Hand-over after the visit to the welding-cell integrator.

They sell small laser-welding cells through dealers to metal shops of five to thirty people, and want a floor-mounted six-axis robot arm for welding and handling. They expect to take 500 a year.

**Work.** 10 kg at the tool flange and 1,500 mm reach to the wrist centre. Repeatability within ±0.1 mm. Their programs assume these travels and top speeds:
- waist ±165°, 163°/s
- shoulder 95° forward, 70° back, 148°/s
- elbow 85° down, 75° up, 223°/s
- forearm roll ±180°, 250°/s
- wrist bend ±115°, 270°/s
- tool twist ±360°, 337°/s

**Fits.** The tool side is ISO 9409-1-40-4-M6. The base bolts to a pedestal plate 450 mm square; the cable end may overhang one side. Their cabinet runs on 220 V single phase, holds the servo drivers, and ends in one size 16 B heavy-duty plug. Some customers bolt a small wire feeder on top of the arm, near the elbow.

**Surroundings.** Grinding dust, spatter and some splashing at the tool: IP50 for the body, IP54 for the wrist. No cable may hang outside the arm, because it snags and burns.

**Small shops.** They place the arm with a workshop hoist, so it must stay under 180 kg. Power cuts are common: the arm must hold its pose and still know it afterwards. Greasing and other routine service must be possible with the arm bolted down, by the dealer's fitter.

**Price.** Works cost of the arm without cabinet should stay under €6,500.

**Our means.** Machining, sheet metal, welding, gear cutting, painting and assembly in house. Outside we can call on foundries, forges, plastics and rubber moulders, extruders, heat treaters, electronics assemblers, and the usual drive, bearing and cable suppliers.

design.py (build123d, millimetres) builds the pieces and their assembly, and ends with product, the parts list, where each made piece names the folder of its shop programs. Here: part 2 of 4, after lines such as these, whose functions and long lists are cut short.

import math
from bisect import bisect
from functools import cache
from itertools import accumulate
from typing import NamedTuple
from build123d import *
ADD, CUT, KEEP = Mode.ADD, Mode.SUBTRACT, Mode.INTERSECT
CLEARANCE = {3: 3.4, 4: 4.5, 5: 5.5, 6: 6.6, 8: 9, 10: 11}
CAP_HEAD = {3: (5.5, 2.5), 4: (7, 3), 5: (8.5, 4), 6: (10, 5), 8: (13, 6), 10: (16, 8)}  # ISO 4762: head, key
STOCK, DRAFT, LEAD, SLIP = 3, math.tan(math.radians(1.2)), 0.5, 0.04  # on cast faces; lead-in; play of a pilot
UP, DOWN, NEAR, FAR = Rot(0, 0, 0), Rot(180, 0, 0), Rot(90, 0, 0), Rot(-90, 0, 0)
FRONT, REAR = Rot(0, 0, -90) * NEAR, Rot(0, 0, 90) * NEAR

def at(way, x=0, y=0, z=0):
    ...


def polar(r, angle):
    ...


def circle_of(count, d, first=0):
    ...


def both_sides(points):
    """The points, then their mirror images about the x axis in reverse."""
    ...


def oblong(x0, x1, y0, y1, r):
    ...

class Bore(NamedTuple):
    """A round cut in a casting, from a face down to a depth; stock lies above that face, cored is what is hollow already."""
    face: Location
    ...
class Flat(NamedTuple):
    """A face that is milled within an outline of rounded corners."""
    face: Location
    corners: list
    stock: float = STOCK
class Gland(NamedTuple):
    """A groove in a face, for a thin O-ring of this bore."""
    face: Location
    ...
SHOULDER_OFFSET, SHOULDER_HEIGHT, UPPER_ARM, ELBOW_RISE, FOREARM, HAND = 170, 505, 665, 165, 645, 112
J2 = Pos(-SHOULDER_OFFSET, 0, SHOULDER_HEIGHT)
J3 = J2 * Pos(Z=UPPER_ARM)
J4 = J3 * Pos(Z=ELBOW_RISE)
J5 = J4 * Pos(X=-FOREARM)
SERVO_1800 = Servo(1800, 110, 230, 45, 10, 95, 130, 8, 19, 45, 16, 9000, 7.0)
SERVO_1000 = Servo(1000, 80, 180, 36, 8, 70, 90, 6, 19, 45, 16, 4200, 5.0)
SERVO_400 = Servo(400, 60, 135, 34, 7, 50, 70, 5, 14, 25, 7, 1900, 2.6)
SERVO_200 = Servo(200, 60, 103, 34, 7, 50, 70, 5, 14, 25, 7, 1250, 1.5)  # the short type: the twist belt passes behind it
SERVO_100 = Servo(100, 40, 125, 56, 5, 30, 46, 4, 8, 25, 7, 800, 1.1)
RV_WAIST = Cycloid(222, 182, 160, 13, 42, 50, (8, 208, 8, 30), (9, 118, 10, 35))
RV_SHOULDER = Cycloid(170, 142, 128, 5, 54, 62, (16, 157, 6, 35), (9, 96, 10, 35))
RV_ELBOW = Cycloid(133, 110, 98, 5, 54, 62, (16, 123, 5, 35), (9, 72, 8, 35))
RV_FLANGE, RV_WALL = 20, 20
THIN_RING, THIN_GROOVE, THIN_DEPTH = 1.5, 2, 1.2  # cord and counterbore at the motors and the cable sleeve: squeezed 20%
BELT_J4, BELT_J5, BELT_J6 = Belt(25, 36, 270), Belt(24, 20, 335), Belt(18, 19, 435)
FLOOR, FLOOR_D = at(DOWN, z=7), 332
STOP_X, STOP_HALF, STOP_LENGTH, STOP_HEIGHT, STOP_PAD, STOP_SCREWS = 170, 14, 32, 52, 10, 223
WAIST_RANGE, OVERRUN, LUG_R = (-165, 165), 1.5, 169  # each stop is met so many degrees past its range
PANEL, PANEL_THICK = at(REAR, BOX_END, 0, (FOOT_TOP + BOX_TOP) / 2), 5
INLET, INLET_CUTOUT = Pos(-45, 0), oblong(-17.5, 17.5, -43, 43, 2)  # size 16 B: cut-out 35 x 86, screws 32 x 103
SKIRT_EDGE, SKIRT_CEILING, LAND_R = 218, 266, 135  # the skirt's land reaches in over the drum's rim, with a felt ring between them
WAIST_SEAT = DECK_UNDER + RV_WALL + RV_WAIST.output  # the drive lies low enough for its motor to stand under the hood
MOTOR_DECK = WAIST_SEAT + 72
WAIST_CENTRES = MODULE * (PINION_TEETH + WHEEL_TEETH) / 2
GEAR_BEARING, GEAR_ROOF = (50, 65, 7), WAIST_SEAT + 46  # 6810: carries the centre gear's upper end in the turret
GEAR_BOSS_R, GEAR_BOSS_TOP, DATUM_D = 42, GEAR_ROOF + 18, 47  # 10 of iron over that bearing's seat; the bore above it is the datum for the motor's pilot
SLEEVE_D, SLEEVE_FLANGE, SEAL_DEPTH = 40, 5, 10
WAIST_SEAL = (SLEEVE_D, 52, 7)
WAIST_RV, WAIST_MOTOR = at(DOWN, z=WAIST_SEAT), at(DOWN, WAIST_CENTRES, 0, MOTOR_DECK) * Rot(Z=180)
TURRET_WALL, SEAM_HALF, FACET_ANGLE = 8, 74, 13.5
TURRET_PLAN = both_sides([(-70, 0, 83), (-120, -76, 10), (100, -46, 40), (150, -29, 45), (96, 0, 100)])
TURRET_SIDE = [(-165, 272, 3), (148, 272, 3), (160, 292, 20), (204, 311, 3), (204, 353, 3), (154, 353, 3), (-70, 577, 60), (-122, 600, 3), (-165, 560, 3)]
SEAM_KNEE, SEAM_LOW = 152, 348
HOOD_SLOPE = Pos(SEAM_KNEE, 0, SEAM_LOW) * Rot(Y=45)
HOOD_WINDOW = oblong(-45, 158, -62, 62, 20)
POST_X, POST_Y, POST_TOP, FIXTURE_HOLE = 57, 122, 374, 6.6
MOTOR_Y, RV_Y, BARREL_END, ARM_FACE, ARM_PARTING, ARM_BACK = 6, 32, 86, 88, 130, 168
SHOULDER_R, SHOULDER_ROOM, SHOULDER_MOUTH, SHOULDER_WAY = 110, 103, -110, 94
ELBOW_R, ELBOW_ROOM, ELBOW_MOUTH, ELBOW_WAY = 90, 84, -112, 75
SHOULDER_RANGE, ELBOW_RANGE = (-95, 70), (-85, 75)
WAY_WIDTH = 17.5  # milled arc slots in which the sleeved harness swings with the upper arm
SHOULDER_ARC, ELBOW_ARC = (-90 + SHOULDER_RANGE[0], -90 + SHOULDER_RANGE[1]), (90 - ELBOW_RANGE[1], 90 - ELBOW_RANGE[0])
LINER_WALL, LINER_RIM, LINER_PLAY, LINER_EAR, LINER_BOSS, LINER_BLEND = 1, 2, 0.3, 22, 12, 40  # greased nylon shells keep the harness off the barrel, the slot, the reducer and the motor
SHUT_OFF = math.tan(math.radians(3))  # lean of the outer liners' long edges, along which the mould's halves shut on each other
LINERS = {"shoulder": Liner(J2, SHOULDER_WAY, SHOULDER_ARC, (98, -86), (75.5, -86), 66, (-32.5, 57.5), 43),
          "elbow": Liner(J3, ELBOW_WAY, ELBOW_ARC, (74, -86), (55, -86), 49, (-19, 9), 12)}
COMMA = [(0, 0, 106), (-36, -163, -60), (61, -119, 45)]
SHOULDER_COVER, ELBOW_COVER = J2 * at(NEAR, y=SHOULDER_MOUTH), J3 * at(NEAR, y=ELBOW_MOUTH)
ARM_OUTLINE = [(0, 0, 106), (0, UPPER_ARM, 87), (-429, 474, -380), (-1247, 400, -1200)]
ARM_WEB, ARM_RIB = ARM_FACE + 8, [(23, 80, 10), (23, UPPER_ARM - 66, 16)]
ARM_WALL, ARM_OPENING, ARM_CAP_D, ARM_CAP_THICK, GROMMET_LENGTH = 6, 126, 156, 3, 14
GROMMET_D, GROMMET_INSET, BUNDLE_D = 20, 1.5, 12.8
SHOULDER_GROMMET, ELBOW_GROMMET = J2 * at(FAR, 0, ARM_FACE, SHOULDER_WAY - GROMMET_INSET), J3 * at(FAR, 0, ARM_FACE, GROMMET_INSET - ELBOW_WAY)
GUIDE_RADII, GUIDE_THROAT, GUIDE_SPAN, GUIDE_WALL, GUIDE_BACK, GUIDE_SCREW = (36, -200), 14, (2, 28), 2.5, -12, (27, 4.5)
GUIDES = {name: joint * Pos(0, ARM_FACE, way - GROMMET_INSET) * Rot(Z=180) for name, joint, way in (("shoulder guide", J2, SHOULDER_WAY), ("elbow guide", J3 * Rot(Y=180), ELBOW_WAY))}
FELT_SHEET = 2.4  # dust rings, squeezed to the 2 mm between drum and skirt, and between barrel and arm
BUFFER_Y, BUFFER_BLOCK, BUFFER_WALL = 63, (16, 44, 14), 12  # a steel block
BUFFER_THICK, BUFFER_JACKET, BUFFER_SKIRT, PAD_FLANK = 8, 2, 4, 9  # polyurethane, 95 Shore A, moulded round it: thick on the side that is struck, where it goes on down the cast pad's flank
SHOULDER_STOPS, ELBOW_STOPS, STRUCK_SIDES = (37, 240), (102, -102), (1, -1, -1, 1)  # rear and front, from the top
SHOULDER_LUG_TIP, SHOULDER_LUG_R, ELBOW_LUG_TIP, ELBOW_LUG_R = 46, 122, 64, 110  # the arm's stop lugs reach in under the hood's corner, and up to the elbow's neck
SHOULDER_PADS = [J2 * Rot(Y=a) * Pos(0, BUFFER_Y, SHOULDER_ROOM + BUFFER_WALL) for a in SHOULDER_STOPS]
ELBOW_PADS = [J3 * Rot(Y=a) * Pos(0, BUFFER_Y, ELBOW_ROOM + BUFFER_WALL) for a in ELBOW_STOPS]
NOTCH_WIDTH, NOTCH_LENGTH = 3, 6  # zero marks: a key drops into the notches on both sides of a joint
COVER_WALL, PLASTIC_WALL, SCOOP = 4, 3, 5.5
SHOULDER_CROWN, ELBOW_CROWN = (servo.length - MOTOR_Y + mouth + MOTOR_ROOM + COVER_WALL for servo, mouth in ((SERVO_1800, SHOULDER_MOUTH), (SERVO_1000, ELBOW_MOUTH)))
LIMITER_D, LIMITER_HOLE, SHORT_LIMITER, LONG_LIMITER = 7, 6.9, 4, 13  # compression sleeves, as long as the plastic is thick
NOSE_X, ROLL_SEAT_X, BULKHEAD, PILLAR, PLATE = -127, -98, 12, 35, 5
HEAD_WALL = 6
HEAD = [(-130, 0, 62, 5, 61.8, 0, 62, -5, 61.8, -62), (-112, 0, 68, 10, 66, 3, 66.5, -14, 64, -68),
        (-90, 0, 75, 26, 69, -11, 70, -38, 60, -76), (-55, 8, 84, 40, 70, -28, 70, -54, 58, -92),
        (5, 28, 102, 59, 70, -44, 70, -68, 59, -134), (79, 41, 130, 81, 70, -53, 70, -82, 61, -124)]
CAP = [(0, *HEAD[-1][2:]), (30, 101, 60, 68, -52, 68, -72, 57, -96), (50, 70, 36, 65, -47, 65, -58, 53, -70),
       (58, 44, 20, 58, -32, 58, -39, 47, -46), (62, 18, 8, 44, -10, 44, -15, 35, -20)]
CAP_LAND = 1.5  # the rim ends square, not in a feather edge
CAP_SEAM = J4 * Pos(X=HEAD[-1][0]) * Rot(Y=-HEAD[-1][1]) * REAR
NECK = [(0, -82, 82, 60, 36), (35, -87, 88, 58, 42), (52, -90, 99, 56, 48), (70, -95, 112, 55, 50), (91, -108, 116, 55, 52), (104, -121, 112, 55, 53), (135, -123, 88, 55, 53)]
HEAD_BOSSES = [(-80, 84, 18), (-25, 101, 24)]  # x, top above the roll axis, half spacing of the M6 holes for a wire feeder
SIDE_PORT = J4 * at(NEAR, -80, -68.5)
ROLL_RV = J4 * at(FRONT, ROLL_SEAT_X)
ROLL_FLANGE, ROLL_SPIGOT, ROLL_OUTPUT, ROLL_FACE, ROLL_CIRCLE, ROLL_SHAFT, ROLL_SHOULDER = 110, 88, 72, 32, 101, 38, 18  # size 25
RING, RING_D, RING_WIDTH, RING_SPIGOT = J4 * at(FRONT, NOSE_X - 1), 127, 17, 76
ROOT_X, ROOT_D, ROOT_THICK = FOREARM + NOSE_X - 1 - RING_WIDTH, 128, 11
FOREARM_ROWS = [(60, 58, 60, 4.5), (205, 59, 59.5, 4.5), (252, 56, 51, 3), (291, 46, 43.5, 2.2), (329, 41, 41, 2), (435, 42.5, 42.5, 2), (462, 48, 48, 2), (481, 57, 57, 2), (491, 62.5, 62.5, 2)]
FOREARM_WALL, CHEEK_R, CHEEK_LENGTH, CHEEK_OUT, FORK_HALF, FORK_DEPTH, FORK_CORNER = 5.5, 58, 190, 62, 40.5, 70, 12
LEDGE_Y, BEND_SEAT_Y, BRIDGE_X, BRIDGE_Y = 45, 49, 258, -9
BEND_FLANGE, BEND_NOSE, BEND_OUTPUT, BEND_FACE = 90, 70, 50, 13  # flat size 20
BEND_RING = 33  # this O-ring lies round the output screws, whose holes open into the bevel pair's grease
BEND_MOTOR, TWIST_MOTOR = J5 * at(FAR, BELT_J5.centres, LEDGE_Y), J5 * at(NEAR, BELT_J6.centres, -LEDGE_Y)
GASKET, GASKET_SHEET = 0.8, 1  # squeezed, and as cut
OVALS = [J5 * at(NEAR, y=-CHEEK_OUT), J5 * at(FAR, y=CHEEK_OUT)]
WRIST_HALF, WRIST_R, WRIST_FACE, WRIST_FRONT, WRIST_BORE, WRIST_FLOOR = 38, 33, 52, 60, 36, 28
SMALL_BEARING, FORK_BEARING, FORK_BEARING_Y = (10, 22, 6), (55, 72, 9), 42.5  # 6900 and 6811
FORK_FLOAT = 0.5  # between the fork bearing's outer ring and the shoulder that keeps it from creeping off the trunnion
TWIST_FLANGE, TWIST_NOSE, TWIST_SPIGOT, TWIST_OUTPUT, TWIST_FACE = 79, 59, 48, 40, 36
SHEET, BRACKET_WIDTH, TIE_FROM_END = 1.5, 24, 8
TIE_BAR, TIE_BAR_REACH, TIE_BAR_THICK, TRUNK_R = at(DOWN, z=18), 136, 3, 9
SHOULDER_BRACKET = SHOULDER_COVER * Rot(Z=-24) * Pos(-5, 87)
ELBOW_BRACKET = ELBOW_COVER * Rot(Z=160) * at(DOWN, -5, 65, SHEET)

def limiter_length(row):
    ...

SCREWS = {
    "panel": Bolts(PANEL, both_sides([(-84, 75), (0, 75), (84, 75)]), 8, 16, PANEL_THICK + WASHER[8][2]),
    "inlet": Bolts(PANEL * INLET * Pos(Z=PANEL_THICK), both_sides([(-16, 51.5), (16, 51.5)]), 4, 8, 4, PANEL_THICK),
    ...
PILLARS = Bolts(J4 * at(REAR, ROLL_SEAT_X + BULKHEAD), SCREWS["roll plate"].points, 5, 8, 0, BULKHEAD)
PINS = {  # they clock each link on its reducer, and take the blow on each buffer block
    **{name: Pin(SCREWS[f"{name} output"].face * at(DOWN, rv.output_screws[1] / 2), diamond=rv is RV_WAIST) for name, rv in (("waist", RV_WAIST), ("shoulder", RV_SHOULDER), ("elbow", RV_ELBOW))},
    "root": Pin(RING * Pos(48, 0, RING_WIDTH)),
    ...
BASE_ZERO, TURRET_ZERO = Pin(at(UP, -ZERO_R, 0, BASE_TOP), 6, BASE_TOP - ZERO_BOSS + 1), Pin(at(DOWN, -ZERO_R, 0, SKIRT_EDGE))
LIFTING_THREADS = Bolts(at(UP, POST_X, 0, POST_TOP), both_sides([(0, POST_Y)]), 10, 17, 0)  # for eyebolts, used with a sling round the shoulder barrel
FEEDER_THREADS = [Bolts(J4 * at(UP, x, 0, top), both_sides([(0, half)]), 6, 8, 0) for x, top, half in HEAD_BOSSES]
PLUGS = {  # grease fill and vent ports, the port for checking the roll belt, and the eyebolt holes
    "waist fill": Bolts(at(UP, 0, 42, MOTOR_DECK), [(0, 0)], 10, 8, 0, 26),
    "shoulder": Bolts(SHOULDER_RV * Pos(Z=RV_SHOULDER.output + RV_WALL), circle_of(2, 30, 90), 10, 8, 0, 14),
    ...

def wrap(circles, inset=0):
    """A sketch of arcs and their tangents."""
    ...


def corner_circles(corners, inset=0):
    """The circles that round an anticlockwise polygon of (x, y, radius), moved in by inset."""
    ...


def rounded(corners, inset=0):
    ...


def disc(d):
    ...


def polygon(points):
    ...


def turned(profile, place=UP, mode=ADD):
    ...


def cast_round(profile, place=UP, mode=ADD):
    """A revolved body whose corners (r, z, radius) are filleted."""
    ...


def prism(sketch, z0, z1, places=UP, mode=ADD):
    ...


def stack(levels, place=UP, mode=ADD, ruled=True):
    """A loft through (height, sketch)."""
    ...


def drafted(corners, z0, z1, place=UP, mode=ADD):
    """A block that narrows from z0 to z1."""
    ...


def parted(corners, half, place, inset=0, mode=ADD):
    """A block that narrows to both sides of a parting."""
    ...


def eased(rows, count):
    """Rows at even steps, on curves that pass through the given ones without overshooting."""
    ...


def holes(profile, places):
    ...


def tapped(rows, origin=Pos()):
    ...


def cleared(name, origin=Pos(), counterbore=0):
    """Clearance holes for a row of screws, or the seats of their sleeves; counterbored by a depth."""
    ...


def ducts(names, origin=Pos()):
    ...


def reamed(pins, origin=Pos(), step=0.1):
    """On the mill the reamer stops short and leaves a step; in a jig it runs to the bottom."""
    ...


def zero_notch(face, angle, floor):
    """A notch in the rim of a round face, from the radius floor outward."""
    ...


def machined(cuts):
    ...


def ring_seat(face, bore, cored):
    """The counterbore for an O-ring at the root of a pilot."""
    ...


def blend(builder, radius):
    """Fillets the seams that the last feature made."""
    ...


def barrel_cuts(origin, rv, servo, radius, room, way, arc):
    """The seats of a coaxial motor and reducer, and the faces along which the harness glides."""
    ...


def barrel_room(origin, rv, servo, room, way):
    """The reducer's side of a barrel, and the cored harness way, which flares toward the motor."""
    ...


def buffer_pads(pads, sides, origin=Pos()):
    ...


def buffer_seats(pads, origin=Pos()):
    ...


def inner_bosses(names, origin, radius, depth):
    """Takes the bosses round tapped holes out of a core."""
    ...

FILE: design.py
TURRET_CUTS = {
    "skirt edge": Bore(at(DOWN, z=SKIRT_EDGE), 2 * LUG_R + 8, 0, 2 * LAND_R - 8, 2 * STOCK),
    "waist seat": Bore(WAIST_RV, RV_WAIST.flange + 6, 0, RV_WAIST.body - 8, STOCK),
    "waist pilot": Bore(WAIST_RV, RV_WAIST.body, RV_WAIST.spigot + 1, RV_WAIST.body - 8, fit=True),
    "gear roof": Bore(at(DOWN, z=GEAR_ROOF), GEAR_BEARING[1] + 17, 0, 44, 2),
    "gear bearing seat": Bore(at(DOWN, z=GEAR_ROOF), GEAR_BEARING[1] + 0.01, GEAR_BEARING[2] + 1, 44, fit=True),
    "datum bore": Bore(at(DOWN, z=GEAR_ROOF + GEAR_BEARING[2] + 1), DATUM_D, 9, 44, fit=True),
    "motor deck": Flat(at(UP, z=MOTOR_DECK), oblong(-38, 154, -59, 59, 25)),
    "waist motor seal seat": ring_seat(at(UP, WAIST_CENTRES, 0, MOTOR_DECK), SERVO_1800.pilot, 56),
    "waist motor pilot": Bore(at(UP, WAIST_CENTRES, 0, MOTOR_DECK - THIN_DEPTH), SERVO_1800.pilot, SERVO_1800.spigot, 56, fit=True),
    "seal bore": Bore(at(UP, z=MOTOR_DECK), WAIST_SEAL[1], SEAL_DEPTH, 44, fit=True),
    "hood land": Flat(at(UP, z=SEAM_LOW), oblong(SEAM_KNEE, 215, -105, 105, 25), 8),
    **{f"hood screw spot {k + 1}": Bore(spot, 12, 0, 0, 16) for k, spot in enumerate(SCREWS["hood top"].spots())},
    **barrel_cuts(J2, RV_SHOULDER, SERVO_1800, SHOULDER_R, SHOULDER_ROOM, SHOULDER_WAY, SHOULDER_ARC),
    "zero notch": zero_notch(J2 * at(FAR, y=BARREL_END), 180, SHOULDER_R - 3.5),
    **buffer_seats(SHOULDER_PADS),
    "cover face": Flat(SHOULDER_COVER, oblong(-120, 120, -180, 120, 25)),
    "hood slope": Flat(HOOD_SLOPE, oblong(-345, 0, -105, 105, 25), 6),
}


@cache
def turret_block(inset):
    with BuildPart() as block:
        prism(wrap(TURRET_PLAN, inset), 260, 620)
        parted(TURRET_SIDE, 100, NEAR, inset * 1.5, KEEP)
        for side in (1, -1):
            split(bisect_by=Plane(HOOD_SLOPE * Pos(Y=side * SEAM_HALF) * Rot(X=side * (FACET_ANGLE - 90))).offset(-inset), keep=Keep.BOTTOM)
    return block.part


SIDE_PAD = [(-60, 272, 6), (36, 272, 6), (36, 387, 6), (-38, 387, 6), (-41, 344, 40), (-60, 320, 12)]
SIDE_RIB = [(78, oblong(-232, -3, -58, -28, 6)), (91, oblong(-200, -25, -54, -49, 2))]  # runs beside the hood's seam; the far side is flat, for the upper arm to pass
LUG_WAY = [(SHOULDER_LUG_R + 1.5, SHOULDER_LUG_TIP - 3), (SHOULDER_LUG_R + 2.5, SEAM_HALF), (133, SEAM_HALF), (136, 120)]  # way of the upper arm's stop lug


def lug_outline(inner, outer, angle, face, radius):
    """A lug on +x whose flanks lie flat on the two stops, which stand at an angle to each side and have their faces so far before them."""
    sine, cosine = math.sin(math.radians(angle)), math.cos(math.radians(angle))
    return both_sides([(r, (face - r * sine) / cosine, radius) for r in (inner, outer)])


def front_rib():
    """Its foot is the waist's stop lug."""
    with BuildPart() as rib:
        parted(oblong(-LUG_R, -143, SKIRT_EDGE - 2, 402, 1.5), 20, NEAR)
        prism(rounded(lug_outline(135, LUG_R + 5, 180 - WAIST_RANGE[1] - OVERRUN, STOP_HALF + SHEET + STOP_PAD, 1)), 200, 420, Rot(Z=180), KEEP)
    return rib.part


@cache
def turret_skin():
    with BuildPart() as skin:
        add(turret_block(0))
        parted(SIDE_PAD, 106, NEAR)
        for end in (0, -1):
            fillet(skin.faces().sort_by(Axis.Y)[end].edges(), 2.5)
        cast_round([(0, SKIRT_EDGE - STOCK), (150, SKIRT_EDGE - STOCK), (150, 261), (156, 263), (156, 279, 3), (60, 284), (0, 284)])
        blend(skin, 6)
        turned([(0, LUG_WAY[0][1]), *LUG_WAY, (0, LUG_WAY[-1][1])], J2 * FAR, CUT)
        stack([(y, rounded(outline)) for y, outline in SIDE_RIB], HOOD_SLOPE * NEAR)
        parted(oblong(-40, 34, 270, 299, 5), 111, NEAR)
        parted(oblong(-78, 88, 270, 296, 5), 93, NEAR)
        stack([(z, rounded([(POST_X + x, y, r) for x, y, r in both_sides([(-13, 0, 20), (-10.2, -POST_Y - 10, 9.5), (10.2, -POST_Y - 10, 9.5), (13, 0, 20)])])) for z in (272, POST_TOP)])
        stack([(0, wrap(COMMA, -4)), (STOCK - SHOULDER_MOUTH, wrap(COMMA, -1.6))], J2 * NEAR)
        fillet([edge for edge in skin.edges(Select.NEW) if edge.center().Y < -1 and edge.center().Z < SHOULDER_HEIGHT], 6)
        turned([(0, 0), (SHOULDER_R, 0), (SHOULDER_R - 1.8, BARREL_END + STOCK), (0, BARREL_END + STOCK)], J2 * FAR)
        add(front_rib())
        buffer_pads(SHOULDER_PADS, STRUCK_SIDES[:2])
    return skin.part


def pinion_bay():
    """The collar round the waist reducer bulges where the pinion runs in it."""
    with BuildPart() as bay:
        turned([(0, WAIST_SEAT + 6), (36, WAIST_SEAT + 6, 3), (37, SKIRT_CEILING + 1), (0, SKIRT_CEILING + 1)], Pos(X=WAIST_CENTRES))
        prism(disc(RV_WAIST.flange), WAIST_SEAT, MOTOR_DECK, mode=CUT)
    return bay.part


@cache
def turret_room():
    lining = [(r + TURRET_WALL - 1, y - TURRET_WALL) for r, y in LUG_WAY]
    with BuildPart() as room:
        add(turret_block(TURRET_WALL))
        parted(SIDE_PAD, 106 - TURRET_WALL, NEAR, TURRET_WALL)
        prism(rounded(HOOD_WINDOW), 324, 345)
        prism(rounded(HOOD_WINDOW), 344, 580)
        turned([(0, 250), (210, 250), (210, 280), (88, 281), (85, GEAR_ROOF + 9), (GEAR_BOSS_R + 6, GEAR_ROOF + 9), (GEAR_BOSS_R, GEAR_BOSS_TOP), (0, GEAR_BOSS_TOP)], mode=CUT)
        stack([(z, rounded(both_sides([(-32, -20, 8), (-16, -55, 8), (144, -55, 9)]), inset)) for z, inset in ((278, -1), (MOTOR_DECK + STOCK, 0))], mode=CUT)
        turned([(0, MOTOR_Y - STOCK), (SHOULDER_R - 1, MOTOR_Y - STOCK), (SHOULDER_R, lining[0][1]), *lining, (0, lining[-1][1])], J2 * FAR, CUT)
        prism(wrap(COMMA, COMMA[0][2] - SHOULDER_ROOM + 1), 10, 6 - SHOULDER_MOUTH, J2 * NEAR)
        turned([(0, -12), (SHOULDER_ROOM - 1.2, -12), (SHOULDER_ROOM, MOTOR_Y - STOCK), (0, MOTOR_Y - STOCK)], J2 * FAR)
        barrel_room(J2, RV_SHOULDER, SERVO_1800, SHOULDER_ROOM, TURRET_CUTS["harness way"])
        turned([(0, SKIRT_EDGE - 6), (LAND_R, SKIRT_EDGE - 6), (LAND_R, SKIRT_EDGE + 6), (142, SKIRT_EDGE + 13), (142, SKIRT_CEILING, 3), (117, SKIRT_CEILING, 4), (116, WAIST_SEAT - STOCK), (88, WAIST_SEAT - STOCK), (88, GEAR_ROOF - 10),
                (76, GEAR_ROOF), (40, GEAR_ROOF), (38, GEAR_ROOF - 2), (22, GEAR_ROOF - 2), (22, 340), (0, 340)])
        add(pinion_bay(), mode=CUT)
        turned([(0, WAIST_SEAT + 14), (28, WAIST_SEAT + 14), (28, SKIRT_CEILING + 8), (46, SKIRT_CEILING + 8, 4), (46, MOTOR_DECK - 16, 4), (28, MOTOR_DECK - 16), (28, 340), (0, 340)], Pos(X=WAIST_CENTRES))
        inner_bosses(["shoulder cover"], Pos(), 5.5, 22)
        inner_bosses(["hood top"], Pos(), 9, 18)
        inner_bosses(["hood rear"], Pos(), 7, 18)
        prism(rounded(oblong(4, 18, -9.5, 22, 3)), -20, 12, SHOULDER_BRACKET, CUT)
    return room.part


TURRET_THREADS = ["waist case", "waist motor", "turret bracket", "turret earth", "hood top", "hood rear", "shoulder case", "shoulder motor", "shoulder bracket", "shoulder cover", PLUGS["waist fill"]]
TURRET_JIG_THREADS = ["way port", "shoulder outer liner", "shoulder inner liner", "shoulder buffer rear", "shoulder buffer front", LIFTING_THREADS]
TURRET_JIG_PINS = [PINS[f"shoulder buffer {end}"].slip._replace(depth=BUFFER_WALL) for end in ("rear", "front")]


def make_turret():
    with BuildPart() as turret:
        add(turret_skin())
        add(turret_room(), mode=CUT)
        machined(TURRET_CUTS)
        prism(disc(FIXTURE_HOLE), SKIRT_CEILING - 6 - POST_TOP, 0, LIFTING_THREADS.spots(), CUT)  # drains of the eyebolt holes
        tapped(TURRET_THREADS + TURRET_JIG_THREADS)
        reamed([TURRET_ZERO])
        reamed(TURRET_JIG_PINS, step=0)
        ducts(["shoulder outlet"])
    return turret.part


# ================================================================ upper arm
ARM_HUBS = [(Pos(), SHOULDER_R, RV_SHOULDER, "shoulder"), (Pos(Z=UPPER_ARM), ELBOW_R + 1, RV_ELBOW, "elbow")]
HUB_FLOOR, HUB_RELIEF = RV_Y + RV_SHOULDER.output + RV_WALL, 48
# For each lug: its hub, the radius of the buffer seats, where the two buffers stand when it meets them, and its back from the tip on, as (radius, y).
ARM_LUGS = [(Pos(), SHOULDER_ROOM + BUFFER_WALL, SHOULDER_STOPS[0] - SHOULDER_RANGE[0] + OVERRUN, SHOULDER_STOPS[1] - SHOULDER_RANGE[1] - OVERRUN,
             [(SHOULDER_LUG_R - 0.7, SHOULDER_LUG_TIP), (SHOULDER_LUG_R, SEAM_HALF + 2), (129, SEAM_HALF + 3), (130.5, ARM_PARTING)]),
            (Pos(Z=UPPER_ARM), ELBOW_ROOM + BUFFER_WALL, ELBOW_STOPS[1] + ELBOW_RANGE[1] + OVERRUN, ELBOW_STOPS[0] + ELBOW_RANGE[0] - OVERRUN,
             [(ELBOW_LUG_R, ELBOW_LUG_TIP), (ELBOW_LUG_R + 1.5, ARM_PARTING)])]
ARM_CUTS = {
    **{f"{name} hub face": Bore(hub * at(NEAR, y=ARM_FACE), 2 * radius + 1, 0, rv.carrier - 10, STOCK) for hub, radius, rv, name in ARM_HUBS},
    **{f"{name} pilot": Bore(hub * at(NEAR, y=ARM_FACE), rv.carrier, RV_Y + rv.output - ARM_FACE, HUB_RELIEF + 4, fit=True) for hub, _, rv, name in ARM_HUBS},
    "shoulder grommet": Bore(J2.inverse() * SHOULDER_GROMMET * DOWN, GROMMET_D, GROMMET_LENGTH + 4),
    "elbow grommet": Bore(J2.inverse() * ELBOW_GROMMET * DOWN, GROMMET_D, GROMMET_LENGTH + 4),
    "shoulder zero notch": zero_notch(at(NEAR, y=ARM_FACE), 180, SHOULDER_R - 3.5),
    "elbow zero notch": zero_notch(at(NEAR, 0, ARM_FACE, UPPER_ARM), 30, ELBOW_R - 3.3),
    "gate flat": Flat(at(FAR, y=ARM_PARTING - 11), oblong(-32, 32, SHOULDER_R - 1.5, SHOULDER_R + 20, 6), 46),
    **{f"{name} cap face": Bore(hub * at(FAR, y=ARM_BACK), ARM_CAP_D + 14, 0, ARM_OPENING - 4, STOCK + 1) for hub, _, _, name in ARM_HUBS},
    **{f"{name} screw seat": Bore(hub * at(FAR, y=HUB_FLOOR), rv.carrier - 6, 0, HUB_RELIEF + 4, STOCK) for hub, _, rv, name in ARM_HUBS},
    **{f"{name} plug seat": Bore(hub * at(FAR, y=HUB_FLOOR), HUB_RELIEF + 4, 0, 0, STOCK) for hub, _, _, name in ARM_HUBS},
}


@cache
def arm_shank(inset, near):
    with BuildPart() as shank:
        stack([(-y, wrap(ARM_OUTLINE, inset + abs(y - ARM_PARTING) * 2 * DRAFT)) for y in (near, ARM_PARTING, ARM_BACK - 6 - inset)], NEAR)
        fillet(shank.faces().sort_by(Axis.Y)[0].edges(), 5)
        fillet(shank.faces().sort_by(Axis.Y)[-1].edges(), 20 - inset)
    return shank.part


def hub_cove(hub, radius):
    """The blend from a hub into the web between the edge ribs."""
    with BuildPart() as cove:
        turned([(radius - 3, ARM_FACE + 1), (radius - 1.5, ARM_FACE + 1), (radius + 1.5, ARM_WEB - 2.5), (radius + 8, ARM_WEB + 0.5), (radius - 3, ARM_WEB + 0.5)], hub * FAR)
        prism(wrap(ARM_OUTLINE, 6.5), -ARM_PARTING, 0, NEAR, KEEP)
    return cove.part


def stop_lug(hub, seat, first, last, back):
    """It follows the barrel, passes over the foot of the cast pad and meets the buffer flat."""
    inner, tip = seat - BUFFER_SKIRT + 0.5, back[0][1]
    flanks = corner_circles(lug_outline(seat - 18, seat + 20, (last - first) / 2, BUFFER_BLOCK[0] / 2 + BUFFER_THICK, 2))
    with BuildPart() as lug:
        stack([(-y, wrap(flanks, (BUFFER_Y - y) * DRAFT)) for y in (ARM_PARTING + 1, tip - 1)], hub * Rot(Y=(first + last) / 2 - 90) * NEAR)
        turned([(seat - 10, ARM_PARTING), (seat - 10, ARM_FACE - STOCK), (inner, ARM_FACE - STOCK), (inner + (ARM_FACE - tip) * DRAFT, tip), *back], hub * FAR, KEEP)
    return lug.part


@cache
def arm_skin():
    with BuildPart() as skin:
        add(arm_shank(0, ARM_FACE + 3))
        stack([(-y, wrap(ARM_OUTLINE, inset)) for y, inset in ((ARM_FACE + 2, 8), (ARM_WEB, 14))], NEAR, CUT)  # leaves the edge ribs
        stack([(-y, wrap(ARM_RIB, inset)) for y, inset in ((ARM_WEB + 1, 0), (ARM_FACE + 2, 4))], NEAR)
        fillet(skin.faces().sort_by(Axis.Y)[0].edges(), 1.5)
        for hub, radius, rv, _ in ARM_HUBS:
            cast_round([(0, ARM_FACE - STOCK), (radius - 1, ARM_FACE - STOCK), (radius, ARM_PARTING), (radius - 1, ARM_BACK - 3, 8), (ARM_CAP_D / 2 + 2, ARM_BACK - 3),
                        (ARM_CAP_D / 2 + 1, ARM_BACK + STOCK), (0, ARM_BACK + STOCK)], hub * FAR)
            turned([(0, ARM_FACE - STOCK), (rv.carrier / 2 - 3, ARM_FACE - STOCK), (rv.carrier / 2 - 4, ARM_FACE + STOCK),
                    (HUB_RELIEF / 2 + 1, ARM_FACE + STOCK), (HUB_RELIEF / 2 - 2, ARM_FACE + 12), (0, ARM_FACE + 12)], hub * FAR, CUT)
            add(hub_cove(hub, radius))
        add([stop_lug(*lug) for lug in ARM_LUGS])
    return skin.part


@cache
def arm_room():
    floor = ARM_FACE + GROMMET_LENGTH
    with BuildPart() as room:
        add(arm_shank(ARM_WALL, ARM_WEB + ARM_WALL))
        for hub, _, rv, _ in ARM_HUBS:
            turned([(0, floor - 1), (rv.carrier / 2 + 12, floor - 1), (rv.carrier / 2 + 2, HUB_FLOOR + STOCK), (0, HUB_FLOOR + STOCK)], hub * FAR, CUT)
            turned([(0, ARM_BACK - 15), (ARM_CAP_D / 2 - 2, ARM_BACK - 15), (ARM_CAP_D / 2 + 6, ARM_BACK - 10), (0, ARM_BACK - 10)], hub * FAR, CUT)
            prism(disc(ARM_OPENING), ARM_PARTING, ARM_BACK + 6, hub * FAR)
    return room.part


ARM_THREADS = ["lower cap", "upper cap", "arm earth", *GUIDES, PLUGS["shoulder"], PLUGS["elbow"]]


def make_upper_arm():
    with BuildPart() as arm:
        add(arm_skin())
        add(arm_room(), mode=CUT)
        machined(ARM_CUTS)
        cleared("shoulder output", J2)
        cleared("elbow output", J2)
        tapped(ARM_THREADS, J2)
        reamed([PINS[name] for *_, name in ARM_HUBS], J2)
    return arm.part

# ================================================================ elbow housing
def creased(crown, v1, w1, v2, w2, v3, w3, keel, across=0, upright=0):
    """The head's section: an arched crown, a flat cheek, a chamfer under it and a round keel."""
    right = [(w1 - across, v1 - upright * 0.15), (w2 - across, v2 + upright * 0.15), (w3 - across * 0.9, v3 + upright * 0.5)]
    left = [(-w, v) for w, v in right]
    lines = [Edge.make_line(a, b) for side in (right, left) for a, b in zip(side, side[1:])]
    return Face(Wire([Edge.make_three_point_arc(right[0], (0, crown - upright), left[0]), *lines[2:], Edge.make_three_point_arc(left[2], (0, keel + upright), right[2]), *lines[1::-1]]))


def elbow_head(inset, past):
    rows = [*HEAD[:-1], (HEAD[-1][0] + past, HEAD[-1][1], *(v + past * 0.6 * (k in (0, 1, 3, 5, 7)) for k, v in enumerate(HEAD[-1][2:])))]
    loft([Pos(x, 0, ELBOW_RISE) * Rot(Y=-tilt) * REAR * creased(*sizes, inset, inset * 1.2) for x, tilt, *sizes in eased(rows, 12)[2 * bool(inset):]])


def elbow_neck(inset):
    stack([(z, rounded(both_sides([(front, 0, r), (front + 1.5, -half, r), (rear - 1.5, -half, r), (rear, 0, r)]), inset)) for z, front, rear, half, r in eased(NECK, 10)], ruled=False)


IN_ELBOW = J3.inverse()
ELBOW_CUTS = {
    **barrel_cuts(Pos(), RV_ELBOW, SERVO_1000, ELBOW_R, ELBOW_ROOM, ELBOW_WAY, ELBOW_ARC),
    "elbow zero notch": zero_notch(at(FAR, y=BARREL_END), -30, ELBOW_R - 3.3),
    **buffer_seats(ELBOW_PADS, J3),
    "cover face": Bore(IN_ELBOW * ELBOW_COVER, 2 * ELBOW_R, 0, 108, STOCK),
    "nose face": Bore(IN_ELBOW * J4 * at(FRONT, NOSE_X), 146, 0, 100, STOCK + 1),
    "roll recess": Bore(IN_ELBOW * J4 * at(FRONT, NOSE_X), ROLL_FLANGE + 2, ROLL_SEAT_X - NOSE_X, 80),
    "roll pilot": Bore(IN_ELBOW * ROLL_RV, ROLL_SPIGOT, BULKHEAD + 4, 80, fit=True),
    "roll zero notch": zero_notch(IN_ELBOW * J4 * at(FRONT, NOSE_X), 0, RING_D / 2 - 3),
    **{f"pillar seat {k + 1}": Bore(spot, 12, 0, 0, STOCK) for k, spot in enumerate(PILLARS.spots(0, J3))},
    "port seat": Bore(IN_ELBOW * SIDE_PORT, 17, 0, 0, 2),
    **{f"feeder boss {k + 1}": Flat(IN_ELBOW * row.face, oblong(-14, 14, -44, 44, 10), 2.5) for k, row in enumerate(FEEDER_THREADS)},
    "cap face": Flat(IN_ELBOW * CAP_SEAM, oblong(-85, 85, -140, 145, 25), 5),
}


def feeder_boss(top, half):  # one bar for each pair of holes
    with BuildPart() as boss:
        prism(wrap([(0, -half, 10.5), (0, half, 10.5)]), top - 30, top + 4)
        parted(oblong(-10.3, 10.3, top - 35, top + 2.5, 1.5), half + 11, NEAR, mode=KEEP)
    return boss.part


@cache
def elbow_skin():
    with BuildPart() as skin:
        elbow_neck(0)
        elbow_head(0, 4)
        blend(skin, 20)
        turned([(0, ELBOW_MOUTH - STOCK), (82, ELBOW_MOUTH - STOCK), (ELBOW_R, 0), (ELBOW_R - 1.8, BARREL_END + STOCK), (0, BARREL_END + STOCK)], FAR * Rot(Z=90))
        blend(skin, 10)
        add([Pos(x, 0, ELBOW_RISE) * feeder_boss(top, half) for x, top, half in HEAD_BOSSES])
        buffer_pads(ELBOW_PADS, STRUCK_SIDES[2:], J3)
    return skin.part


@cache
def elbow_room():
    with BuildPart() as room:
        elbow_neck(HEAD_WALL)
        elbow_head(HEAD_WALL, 8)
        prism(rounded(oblong(-160, ROLL_SEAT_X + BULKHEAD + STOCK, 97, 300, 5)), -80, 80, NEAR, CUT)
        turned([(0, ELBOW_MOUTH - 6), (75, ELBOW_MOUTH - 6), (ELBOW_ROOM, MOTOR_Y - STOCK), (0, MOTOR_Y - STOCK)], FAR * Rot(Z=90))
        prism(disc(2 * ELBOW_R - 1), MOTOR_Y - STOCK, BARREL_END, FAR * Rot(Z=90), CUT)
        barrel_room(Pos(), RV_ELBOW, SERVO_1000, ELBOW_ROOM, ELBOW_CUTS["harness way"])
        prism(rounded(oblong(-36.5, 36.5, 74, 120, 4)), -76, 76, REAR)  # bed of the roll motor
        turned([(0, -20), (41, -20), (41, STOCK), (60, STOCK), (58.5, 13), (53, 22), (53, 36), (0, 36)], IN_ELBOW * ROLL_RV)
        inner_bosses(["elbow cover"], J3, 6, 18)
        inner_bosses(["elbow cap"], J3, 6.5, 17)
        prism(rounded(oblong(4, 18, -17, 8.5, 3)), -10, 22, IN_ELBOW * ELBOW_BRACKET, CUT)
        for row in FEEDER_THREADS:
            prism(disc(14), -17, 0, row.spots(0, J3), CUT)
    return room.part


ELBOW_THREADS = ["elbow case", "elbow motor", "elbow earth", "elbow bracket", "elbow cover", "elbow cap", PILLARS, PLUGS["head"], *FEEDER_THREADS]
ELBOW_JIG_THREADS = ["roll case", "elbow way port", "elbow outer liner", "elbow inner liner", "elbow buffer rear", "elbow buffer front"]
ELBOW_JIG_PINS = [PINS[f"elbow buffer {end}"].slip._replace(depth=BUFFER_WALL) for end in ("rear", "front")]


def make_elbow_housing():
    with BuildPart() as elbow:
        add(elbow_skin())
        add(elbow_room(), mode=CUT)
        machined(ELBOW_CUTS)
        tapped(ELBOW_THREADS + ELBOW_JIG_THREADS, J3)
        reamed(ELBOW_JIG_PINS, J3, step=0)
        ducts(["elbow outlet"], J3)
    return elbow.part


# ================================================================ forearm
def oval(half_width, half_height, fullness):
    """A superellipse: fullness 2 is an ellipse, 6 nearly square."""
    points = []
    for c, s in circle_of(32, 2, -90):
        r = (abs(c) ** fullness + abs(s) ** fullness) ** (-1 / fullness)
        points.append((half_width * r * c, half_height * r * s, 0))
    return Face(Wire([Edge.make_spline(points, periodic=True, parameters=list(range(33)))]))


IN_WRIST = J5.inverse()
ROOT_SEAT = ROOT_X - ROOT_THICK
FOREARM_CUTS = {
    "root face": Bore(at(REAR, ROOT_X), ROOT_D + 12, 0, 56, STOCK + 1),
    "root pilot": Bore(at(REAR, ROOT_X), RING_SPIGOT, 4, 56, fit=True),
    **{f"{side} cover face": Flat(IN_WRIST * place, oblong(-72, 275, -70, 70, 25), 5) for side, place in zip(("near", "far"), OVALS)},
    "reducer seat": Bore(at(FAR, y=BEND_SEAT_Y), BEND_FLANGE + 2, 0, 58, STOCK),
    "reducer pilot": Bore(at(FAR, y=BEND_SEAT_Y), BEND_NOSE, 14, 58, fit=True),
    "bearing face": Bore(at(NEAR, y=-FORK_BEARING_Y - FORK_BEARING[2]), 84, 0, 58, STOCK),
    "bearing seat": Bore(at(NEAR, y=-FORK_BEARING_Y - FORK_BEARING[2]), FORK_BEARING[1] + 0.015, FORK_BEARING[2] + FORK_FLOAT, 58, fit=True),  # H7: the outer ring floats, and the reducer alone locates J5
    "bearing shoulder": Bore(at(NEAR, y=FORK_FLOAT - FORK_BEARING_Y), BEND_NOSE, 6.5, 58),
    "bend ledges": Flat(IN_WRIST * BEND_MOTOR, oblong(-34, 34, -46, 46, 6), 7),
    "twist ledges": Flat(IN_WRIST * TWIST_MOTOR, oblong(-27, 27, -44, 44, 6), 7),
    "earth ledge": Flat(IN_WRIST * SCREWS["forearm earth"].face, oblong(-12, 12, -10, 12, 5), 7),
    **{f"fork from {side}": Flat(way * Pos(Z=-0.5), oblong(-80, FORK_DEPTH, -FORK_HALF, FORK_HALF, FORK_CORNER), 61) for side, way in (("above", UP), ("below", DOWN))},
    **{f"screw scoop {k}": Flat(way * Pos(Z=floor), oblong(ROOT_SEAT - 32, ROOT_SEAT, *sides, 3.5), 64 - floor) for k, (way, floor, sides) in enumerate(
        [*((way, 50, (-8.5, 8.5)) for way in (UP, DOWN)), *((way, 42.5, sides) for way in (NEAR, FAR) for sides in ((20, 52), (-52, -20)))], 1)},
    "zero notch": Flat(at(UP, z=CHEEK_R - 2.5), oblong(-NOTCH_WIDTH / 2, NOTCH_WIDTH / 2, -FORK_HALF - NOTCH_LENGTH, 2 - FORK_HALF, 1.3)),
}


@cache
def forearm_skin():
    with BuildPart() as skin:
        prism(wrap([(0, 0, CHEEK_R), (CHEEK_LENGTH, 0, CHEEK_R)]), -70, 70, NEAR)
        parted(oblong(-80, 280, -CHEEK_OUT - 4, CHEEK_OUT + 4, 5), 70, UP, mode=KEEP)
        stack([(x, oval(*sizes)) for x, *sizes in eased(FOREARM_ROWS, 30)], REAR, ruled=False)
        turned([(0, ROOT_SEAT - 2), (ROOT_D / 2 - 6, ROOT_SEAT - 2), (ROOT_D / 2, ROOT_SEAT + 1), (ROOT_D / 2, ROOT_X + 5), (0, ROOT_X + 5)], REAR)
        parted(oblong(-90, ROOT_X + 3.5, -90, 90, 5), 70, UP, mode=KEEP)
        stack([(x, wrap([(-reach, 0, 4.5), (0, 0, 22), (reach, 0, 4.5), (0, 0, 22)])) for x, reach in ((255, 49), (340, 41.5), (435, 42.5), (479, 48))], REAR)  # side ribs
        stack([(z, rounded(oblong(-90, FORK_DEPTH - 4, 4 - FORK_HALF, FORK_HALF - 4, 10), -abs(z) * DRAFT)) for z in (-70, 0, 70)], mode=CUT)
    return skin.part


BELT_ROOM = both_sides([(0, 0, 46.5), (190, -36.5, 10), (224, -14, 10)])


@cache
def forearm_room():
    with BuildPart() as room:
        rows = [(FORK_DEPTH + 6, *FOREARM_ROWS[0][1:]), *FOREARM_ROWS[1:7]]
        stack([(x, oval(w - FOREARM_WALL, h - FOREARM_WALL, n)) for x, w, h, n in eased(rows, 26)], REAR, ruled=False)
        turned([(0, 461), (40, 461), (41, 479), (39, ROOT_SEAT - 2), (30, ROOT_SEAT), (30, ROOT_X + 6), (0, ROOT_X + 6)], REAR)
        for way in (NEAR, FAR):
            prism(wrap(BELT_ROOM), BEND_SEAT_Y + STOCK, CHEEK_OUT + 8, way)
        prism(disc(82), 0, FORK_BEARING_Y + FORK_BEARING[2] + STOCK, NEAR, CUT)
        prism(wrap(both_sides([(FORK_DEPTH + 12, -41.5, 5), *BELT_ROOM[1:3]])), -BEND_SEAT_Y - STOCK, BEND_SEAT_Y + STOCK, NEAR)
        prism(disc(62), -CHEEK_OUT, CHEEK_OUT, NEAR)
        for motor, half, gap in ((BEND_MOTOR, 24, 32), (TWIST_MOTOR, 19, 27)):
            prism(rounded(oblong(-half, half, gap, 57, 3)), -10, STOCK, [IN_WRIST * motor * Rot(Z=turn) for turn in (0, 180)], CUT)
        holes([(0, -6), (5.5, -6), (5.5, -14), (2, -17), (0, -17)], [spot for name in ("near oval", "far oval") for spot in SCREWS[name].spots(0, J5) if spot.position.X > 200])
        prism(disc(9), -60, 60, [Pos(BRIDGE_X + dx, BRIDGE_Y) for dx in (-12, 12)], CUT)  # bridge for a cable tie
        prism(disc(8), -12, 12, at(REAR, BRIDGE_X, BRIDGE_Y), CUT)
        prism(rounded(oblong(-7, 7, -21, 7, 3)), -10, STOCK, IN_WRIST * SCREWS["forearm earth"].face, CUT)
    return room.part


FOREARM_THREADS = ["near oval", "far oval", "bend case", "bend plate", "twist plate", "forearm earth"]


def make_forearm():
    with BuildPart() as forearm:
        add(forearm_skin())
        add(forearm_room(), mode=CUT)
        machined(FOREARM_CUTS)
        cleared("root", J5)
        reamed([PINS["root"].slip], J5)
        tapped(FOREARM_THREADS, J5)
    return forearm.part


# ================================================================ wrist body
WRIST_CUTS = {
    "reducer side": Flat(at(FAR, y=WRIST_HALF), oblong(-78, 48, -48, 48, 25), 4),
    "output pilot": Bore(at(FAR, y=WRIST_HALF), BEND_OUTPUT, WRIST_HALF + BEND_FACE - BEND_SEAT_Y, fit=True),
    "output seal groove": Gland(at(FAR, y=BEND_SEAT_Y - BEND_FACE), BEND_RING),
    "trunnion side": Flat(at(NEAR, y=-WRIST_HALF), oblong(-78, 48, -48, 66, 25), 4),
    "trunnion bore": Bore(at(NEAR, y=-WRIST_HALF), WRIST_BORE, WRIST_HALF + WRIST_FLOOR, fit=True),
    "trunnion seal seat": ring_seat(at(NEAR, y=-WRIST_HALF), WRIST_BORE, 26),
    "front": Bore(at(FRONT, -WRIST_FACE), TWIST_FLANGE + 11, 0, 26, STOCK + 1),
    "cartridge bore": Bore(at(FRONT, -WRIST_FACE), WRIST_BORE - 1, 46, 26, fit=True),
    "cartridge seal seat": ring_seat(at(FRONT, -WRIST_FACE), WRIST_BORE - 1, 26),
    "zero notch": zero_notch(at(NEAR, y=-WRIST_HALF), 90, CHEEK_R - 2.5),
}


@cache
def wrist_skin():
    with BuildPart() as skin:
        prism(disc(2 * WRIST_R), -45, 45, NEAR)
        cast_round([(0, 0), (WRIST_R - 4, 0), (WRIST_R - 3, 22, 20), (TWIST_FLANGE / 2, 38), (TWIST_FLANGE / 2, 70), (0, 70)], FRONT)
        drafted(oblong(-6, 6, -WRIST_HALF - 2.5, 9 - WRIST_HALF, 2), 25, CHEEK_R - 0.5)  # carries the zero notch up to the fork's
        parted(oblong(-WRIST_FACE - 3.5, 50, -WRIST_HALF - 3.5, WRIST_HALF + 3.5, 2), 60, UP, mode=KEEP)
    return skin.part


@cache
def wrist_room():
    with BuildPart() as room:
        prism(disc(30), STOCK - WRIST_FLOOR, WRIST_HALF + 6, NEAR)
        prism(disc(28), 0, WRIST_FACE + 6, FRONT)
    return room.part


def make_wrist_body():
    with BuildPart() as body:
        add(wrist_skin())
        add(wrist_room(), mode=CUT)
        machined(WRIST_CUTS)
        cleared("bend output", J5)
        tapped(["trunnion", "twist case"], J5)
        reamed([PINS["bend"]], J5)
        ducts(["bevel fill", "bevel outlet"], J5)
    return body.part


# ================================================================ covers
def ellipse(a, b):
    return Face(Wire([Edge.make_ellipse(a, b)]))


def shoulder_levels(inset):
    return [(-STOCK, wrap(COMMA, inset)), (52 - inset / 2, wrap(COMMA, inset + 1.5)), (SHOULDER_CROWN - inset, wrap(COMMA, 0.75 * inset + 31))]


def elbow_levels(inset):
    return [(-STOCK, disc(162 - 2 * inset)), (ELBOW_CROWN - 17 - inset / 2, disc(159 - 2 * inset)), (ELBOW_CROWN - inset, ellipse(58 - inset / 2, 70 - inset / 2))]


def oval_levels(inset):
    rim = both_sides([(0, 0, CHEEK_R - 1), (100, 242.5, 300), (CHEEK_LENGTH, 0, CHEEK_R - 1)])
    crown = both_sides([(10, 0, 44), (102, 155, 200), (194, 0, 22)])
    return [(-STOCK, wrap(rim, inset)), (9 - inset / 2, wrap(rim, inset + 0.4)), (23 - inset, wrap(crown, inset / 2))]


COVERS = {"shoulder cover": shoulder_levels, "elbow cover": elbow_levels, "near oval": oval_levels}


def scoop_way(name, point):
    """The angle at which a screw's scoop opens to the rim."""
    x, y = point
    return math.degrees(math.atan2(y, x - min(max(x, 0), CHEEK_LENGTH) if "oval" in name else x))


def cover_cuts(name):
    row, height = SCREWS[name], COVERS[name](0)[-1][0]
    box = COVERS[name](0)[0][1].bounding_box()
    half, floor = CAP_HEAD[row.d][0] / 2 + 1.75, row.grip - GASKET * ("oval" in name)
    return {
        "joint face": Flat(DOWN, oblong(round(box.min.X) - 12, round(box.max.X) + 12, round(-box.max.Y) - 12, round(-box.min.Y) + 12, 25), STOCK + 1),
        **{f"scoop {k + 1}": Flat(Pos(*p, floor) * Rot(Z=scoop_way(name, p)), oblong(-half, 22, -half, half, half - 0.25), height - floor) for k, p in enumerate(row.points)},
    }


def cover_skin(name):
    with BuildPart() as skin:
        stack(COVERS[name](0))
    return skin.part


def cover_room(name):
    with BuildPart() as room:
        stack(COVERS[name](COVER_WALL))
        for point in SCREWS[name].points:
            stack([(z, wrap([(0, 0, r), (20, 0, r)])) for z, r in ((-4, 9), (122, 12))], Pos(point) * Rot(Z=scoop_way(name, point)), CUT)
    return room.part


def cast_cover(name):
    with BuildPart() as cover:
        add(cover_skin(name))
        add(cover_room(name), mode=CUT)
        machined(cover_cuts(name))
        cleared(name, SCREWS[name].face)
    return cover.part


def make_shoulder_cover():
    return cast_cover("shoulder cover")


def make_elbow_cover():
    return cast_cover("elbow cover")


def make_oval_cover():
    return cast_cover("near oval")


def screw_wells(name, origin, ways, wall):
    """Wells, open to the outside, in which a moulding's screws stand; with a wall, what they take from its hollow."""
    row = SCREWS[name]
    for spot, way in zip(row.spots(limiter_length(row), origin), ways):
        stack([(z, wrap([(0, 0, SCOOP + wall + z * 0.015), (60, 0, SCOOP + wall + 4 + z * 0.015)])) for z in (-40 * bool(wall), 200)], spot * Rot(Z=way), CUT)


HOOD_CREASE, HOOD_LEDGE = 484, 386
WELL_SHARE, WELL_BLEND = 0.7, 1.2  # the screw wells' share of the hood's wall, and the radius inside where they meet it
UNDER_HOOD = [(-140, 640), (-140, 280), (260, 280), (260, SEAM_LOW), (SEAM_KNEE, SEAM_LOW)]


@cache
def hood_body(wall):
    with BuildPart() as tower:
        stack([(z, rounded([(-30, -half, 14), (rear, -half, r), (rear, half, r), (-30, half, 14)], wall))
               for z, rear, half, r in ((340, 183, 65, 38), (HOOD_CREASE, 180, 62, 35), (541 - wall, 159, 49, 30))])
        fillet(tower.faces().sort_by(Axis.Z)[-1].edges(), 8 - wall)
    with BuildPart() as body:
        stack([(z, rounded([(front, -half, 4), (rear, -half, 45), (rear, half, 45), (front, half, 4)], wall)) for z, front, rear, half in ((338, -62, 195, 74), (570, -58, 188, 70))])
        prism(rounded([(-80, 330, 5), (216, 330, 5), (178, HOOD_LEDGE, 8), (156, HOOD_LEDGE, 8), (-22, 564, 5), (-80, 564, 5)], wall), -90, 90, NEAR, KEEP)
        if wall:
            blend(body, wall / 2)
        add(tower.part)
        blend(body, 3 + wall)
        for name, way in (("hood top", 90), ("hood rear", 45)):
            screw_wells(name, Pos(), (way, -way), wall * WELL_SHARE)
            if wall:
                fillet([edge for edge in body.edges(Select.NEW) if edge.center().Z > SEAM_LOW], WELL_BLEND)
        prism(polygon(UNDER_HOOD), -100, 100, NEAR, CUT)
        for spot in [] if wall else SCREWS["hood top"].spots():  # feet that stand in the turret's spot faces
            turned([(0, 0), (5.1, 0), (5.25, 12), (0, 12)], spot)
    return body.part


def make_motor_hood():
    with BuildPart() as hood:
        add(hood_body(0))
        add(hood_body(PLASTIC_WALL), mode=CUT)
        cleared("hood top")
        cleared("hood rear")
    return hood.part


@cache
def cap_body(wall):
    with BuildPart() as body:
        (foot, rim), *dome = [(z - wall, creased(*sizes, wall, wall * 0.4)) for z, *sizes in eased(CAP, 9)]
        stack([(foot if wall else CAP_LAND, rim), *dome], ruled=False)
        if not wall:
            extrude(body.faces().sort_by(Axis.Z)[0], CAP_LAND)
        screw_wells("elbow cap", CAP_SEAM, (80, 100, -20, 200), wall)
    return body.part


def make_elbow_cap():
    with BuildPart() as cap:
        add(cap_body(0))
        add(cap_body(PLASTIC_WALL), mode=CUT)
        cleared("elbow cap", CAP_SEAM)
    return cap.part


# ================================================================ liners of the harness ways, about the joint's axis, and the guides at the bushes
def through_wall(face, share=0.5):
    return [(r + share * wall, y) for r, y, wall in face]


def liner_shell(face):
    """A wall round the axis, outward from these (radius, y, thickness)."""
    with BuildSketch(Plane.XZ) as section:
        with BuildLine():
            sides = [FilletPolyline(*through_wall(face, share), radius=LINER_BLEND) for share in (0, 1)]
            for end in (0, 1):
                Line(*(side @ end for side in sides))
        make_face()
    return section.sketch


def outer_liner_face(liner):
    r, end = liner.way + WAY_WIDTH / 2 + 0.1 - LINER_WALL, BARREL_END - 0.5
    return [(r, end, LINER_WALL), (r - 0.8, MOTOR_Y, LINER_WALL), (r - 2, MOTOR_Y - 18, LINER_WALL), (*liner.apron, LINER_RIM)]


def outer_liner_outline(liner):
    """Seen from the side: it spans the slot, and above the reducer's seat goes on to its ears."""
    edge, ear = polar(liner.way, liner.half)[0], polar(liner.way + WAY_WIDTH / 2, liner.half + LINER_EAR + 5)[0]
    (r, end), *_, (_, tip) = through_wall(outer_liner_face(liner))
    return polygon([(r + 5, tip), (r + 5, end), (ear - (end - RV_Y) * SHUT_OFF, end), (ear, RV_Y), (edge, RV_Y), (edge + (RV_Y - tip) * SHUT_OFF, tip)])


def make_outer_liner(name, port=None):
    """Goes in from the reducer's side. It lies in the barrel, over the buffer's screw holes, and on through the slot as an apron over the cast wall."""
    liner = LINERS[name]
    face, ears = outer_liner_face(liner), SCREWS[f"{name} outer liner"].spots(0, liner.place)
    with BuildPart() as shell:
        prism(wrap([(liner.way, 0, LINER_BOSS / 2), (liner.way + 12, 0, LINER_BOSS / 2 + 1)]), RV_Y, RV_Y + 2, [Rot(Z=side * (liner.half + LINER_EAR)) for side in (1, -1)])
        turned([(0, face[0][1]), *through_wall(face), (0, face[-1][1])], mode=KEEP)
        prism(disc(LINER_BOSS - 1), 0, SHORT_LIMITER, ears)
        revolve(Rot(Z=180) * liner_shell(face), Axis.Z)
        prism(outer_liner_outline(liner), -2 * liner.way, 2 * liner.way, NEAR, KEEP)
        cleared(f"{name} outer liner", liner.place)
        if port:
            prism(disc(CLEARANCE[5]), -12, 0, SCREWS[port].spots(0, liner.place), CUT)
    return shell.part


def inner_liner_face(liner):
    r, (mouth, tip) = liner.way - WAY_WIDTH / 2 + LINER_PLAY, liner.shroud
    return [(r, RV_Y + RV_FLANGE + 1, LINER_WALL), (r, MOTOR_Y + 4, LINER_WALL), (mouth + 2, tip + 10, LINER_RIM), (mouth, tip, LINER_RIM)]


def make_inner_liner(name, drill=True):
    """Goes in from the motor's side. It covers the reducer's flange and the slot's inner wall, and goes on as a shroud over the motor's edges."""
    liner = LINERS[name]
    face = inner_liner_face(liner)
    with BuildPart() as shell:
        for x, y in (polar(liner.foot_r, angle) for angle in liner.feet):
            root, foot = math.sqrt(liner.way**2 - y**2), oblong(y - LINER_BOSS / 2 - 1, y + LINER_BOSS / 2 + 1, MOTOR_Y - SHORT_LIMITER, MOTOR_Y, 1)
            stack([(end, rounded(foot, (root - end) * DRAFT / 2)) for end in (root, x - LINER_BOSS / 2)], REAR)
        prism(disc(2 * face[0][0] + LINER_WALL / 2), 0, RV_Y, mode=KEEP)
        revolve(Rot(Z=180) * liner_shell(face), Axis.Z)
        split(bisect_by=Plane.YZ.offset(polar(liner.way, liner.half)[0]))
        drafted(oblong(liner.notch - 1, 2 * liner.way, -120, -26, 8), liner.way, 0, REAR, CUT)
        if drill:
            cleared(f"{name} inner liner", liner.place)
    return shell.part


@cache
def make_harness_guide(drill=True):
    """Stands on the arm's face, which is y = 0; the bush's axis is y."""
    (start, end), (x, z) = GUIDE_SPAN, GUIDE_SCREW
    with BuildPart() as guide:
        drafted([(-x - 6, start - 0.2, 1), (x + 6, start - 0.2, 1), (x - 3, end + 0.5, 2), (3 - x, end + 0.5, 2)], GUIDE_BACK, GUIDE_BACK + GUIDE_WALL)
        with BuildSketch(Plane.XY.offset(GUIDE_BACK + 1)):
            for r in GUIDE_RADII:
                side, middle = math.copysign(1, r), abs(r) - GUIDE_WALL / 2
                ends = [(side * (GUIDE_THROAT / 2 + abs(r) - math.sqrt(middle**2 - y**2)), y) for y in (start + GUIDE_WALL / 2, end - GUIDE_WALL / 2)]
                with BuildLine(mode=Mode.PRIVATE):
                    cheek = RadiusArc(*ends, side * middle)
                SlotArc(cheek, GUIDE_WALL)
        extrude(amount=3 - GUIDE_BACK, taper=1)
        for centre in (x, -x):
            foot = oblong(centre - LINER_BOSS / 2, centre + LINER_BOSS / 2, 0, SHORT_LIMITER, 1)
            stack([(level, rounded(foot, (level - GUIDE_BACK) * DRAFT / 2)) for level in (GUIDE_BACK, LINER_BOSS / 2 - z)])
        if drill:
            cleared("shoulder guide", GUIDES["shoulder guide"])
    return guide.part


ROLL_PLATE = SCREWS["roll plate"].face


def flat_holes(name, origin, d=None):
    """The (x, y, diameter) of a row's clearance holes in a plate."""
    row = SCREWS[name]
    return [(round(spot.position.X, 3), round(spot.position.Y, 3), d or CLEARANCE[row.d]) for spot in row.spots(0, origin)]


def tension_slots(name, origin, dx, dy):
    return [[(x - dx, y - dy, d / 2), (x + dx, y + dy, d / 2)] for x, y, d in flat_holes(name, origin)]


class Plate(NamedTuple):
    """Outline and windows are circles to wrap; threads are the (x, y, diameter) of the holes that are tapped into it."""
    thick: float
    outline: list
    holes: list
    windows: list = []
    threads: list = []


def tie_tongue(x, width=BRACKET_WIDTH):
    """One side of a tongue's end, with the notch for a cable tie at x."""
    half = width / 2
    return [(x - TIE_FROM_END, -half, 2), (x - 3, -half, 0.5), (x - 3, 2 - half, 1), (x + 3, 2 - half, 1), (x + 3, -half, 0.5)]


def bracket_blank(size):
    """A cable bracket in the flat, with its foot toward +x."""
    end = 2 * SHEET - BEND_ALLOWANCE - (size[1] - 2 * SHEET)
    edge = [*tie_tongue(end + TIE_FROM_END, size[2]), (size[0] + 6, -size[2] / 2, 2)]
    return Plate(SHEET, corner_circles(both_sides(edge)), both_sides([(size[0], size[2] / 4, CLEARANCE[4])]))


BEND_K = 0.38
BEND_ALLOWANCE = math.pi / 2 * SHEET * (1 + BEND_K)
PAD_OUTLINE = corner_circles(oblong(-STOP_LENGTH / 2, STOP_LENGTH / 2, -22, 22, 2))
PLATES = {
    "connector panel": Plate(PANEL_THICK, corner_circles(oblong(-93, 93, -84, 84, 4)), flat_holes("panel", PANEL),
                             [[(x + INLET.position.X, y, r) for x, y, r in corner_circles(INLET_CUTOUT)]],
                             [*flat_holes("inlet", PANEL, 4), *flat_holes("cell bracket", PANEL, 4), *flat_holes("earth bar", PANEL, 4), *flat_holes("board", PANEL, 3)]),
    "roll motor plate": Plate(PLATE, corner_circles([(-31, -88, 6), (31, -88, 6), (44, -44, 10), (44, 46, 8), (-44, 46, 8), (-44, -44, 10)]),
                              [(0, 0, 26), (0, -BELT_J4.centres, SERVO_400.pilot + 0.4)], tension_slots("roll plate", ROLL_PLATE, 0, 2),
                              [*flat_holes("roll motor", ROLL_PLATE, 5), *flat_holes("roll bracket", ROLL_PLATE, 4)]),
    "bend motor plate": Plate(PLATE, corner_circles(oblong(-31, 31, -44.5, 44.5, 8)), [(0, 0, SERVO_200.pilot + 0.4)],
                              tension_slots("bend plate", BEND_MOTOR, 2, 0), flat_holes("bend motor", BEND_MOTOR, 5)),
    "twist motor plate": Plate(PLATE, corner_circles(oblong(-22, 22, -41, 41, 6)), [(0, 0, SERVO_100.pilot + 0.4)],
                               tension_slots("twist plate", TWIST_MOTOR, 2, 0), flat_holes("twist motor", TWIST_MOTOR, 4)),
    "tie bar": Plate(TIE_BAR_THICK, corner_circles(oblong(-13, 13, -TIE_BAR_REACH - 8, TIE_BAR_REACH + 8, 6)), flat_holes("tie bar", TIE_BAR), [], flat_holes("base bracket", TIE_BAR, 4)),
    "floor plate": Plate(SHEET, [(0, 0, FLOOR_D / 2)], flat_holes("floor", FLOOR)),
    "waist felt": Plate(FELT_SHEET, [(0, 0, LAND_R + 6)], [(0, 0, 2 * LAND_R + 2)]),
    "shoulder felt": Plate(FELT_SHEET, [(0, 0, SHOULDER_R - 2)], [(0, 0, 2 * SHOULDER_ROOM + 2)]),
    "elbow felt": Plate(FELT_SHEET, [(0, 0, ELBOW_R - 2)], [(0, 0, 2 * ELBOW_ROOM + 2)]),
    "arm cap": Plate(ARM_CAP_THICK, [(0, 0, ARM_CAP_D / 2)], flat_holes("lower cap", SCREWS["lower cap"].face)),
    "pad plate": Plate(SHEET, PAD_OUTLINE, flat_holes("near stop", SCREWS["near stop"].face)),
    "stop pad": Plate(STOP_PAD, PAD_OUTLINE, flat_holes("near stop", SCREWS["near stop"].face, 9.5)),  # bonded to its plate; the screw heads lie sunk in the holes
    "wrist gasket": Plate(GASKET_SHEET, [(0, 0, CHEEK_R - 0.4), (CHEEK_LENGTH, 0, CHEEK_R - 0.4)], flat_holes("near oval", OVALS[0]), [BELT_ROOM]),
}

@cache
def make_plate(name):
    sizes = PLATES[name]
    with BuildPart() as plate:
        with BuildSketch():
            add(wrap(sizes.outline) if len(sizes.outline) > 1 else disc(2 * sizes.outline[0][2]))
            for window in sizes.windows:
                add(wrap(window), mode=CUT)
            for x, y, d in sizes.holes + sizes.threads:
                with Locations((x, y)):
                    Circle(d / 2, mode=CUT)
        extrude(amount=sizes.thick)
    return plate.part


@cache
def make_cable_bracket(size):
    half, tie = size[2] / 2, size[1] - TIE_FROM_END
    with BuildPart() as bracket:
        with BuildSketch(Plane.XZ) as section:
            Polygon((0, 0), (size[0] + 6, 0), (size[0] + 6, SHEET), (SHEET, SHEET), (SHEET, size[1]), (0, size[1]), align=None)
            fillet(section.vertices().sort_by_distance((SHEET, SHEET, 0))[0], SHEET)
            fillet(section.vertices().sort_by_distance((0, 0, 0))[0], 2 * SHEET)
        extrude(amount=half, both=True)
        fillet(bracket.edges().filter_by(Axis.Z).group_by(Axis.X)[-1] + bracket.edges().filter_by(Axis.X).group_by(Axis.Z)[-1], 2)
        prism(rounded(oblong(-2, 2, tie - 3, tie + 3, 1)), 0, SHEET, [at(REAR, y=y) for y in (-half, half)], CUT)
        prism(disc(CLEARANCE[4]), 0, SHEET, [Pos(size[0], y) for y in (-half / 2, half / 2)], CUT)
    return bracket.part


# ================================================================ turned pieces: (radius, z, chamfer) up the outside, then down the inside
def tube(outside, inside):
    return [*outside, *inside[::-1]]
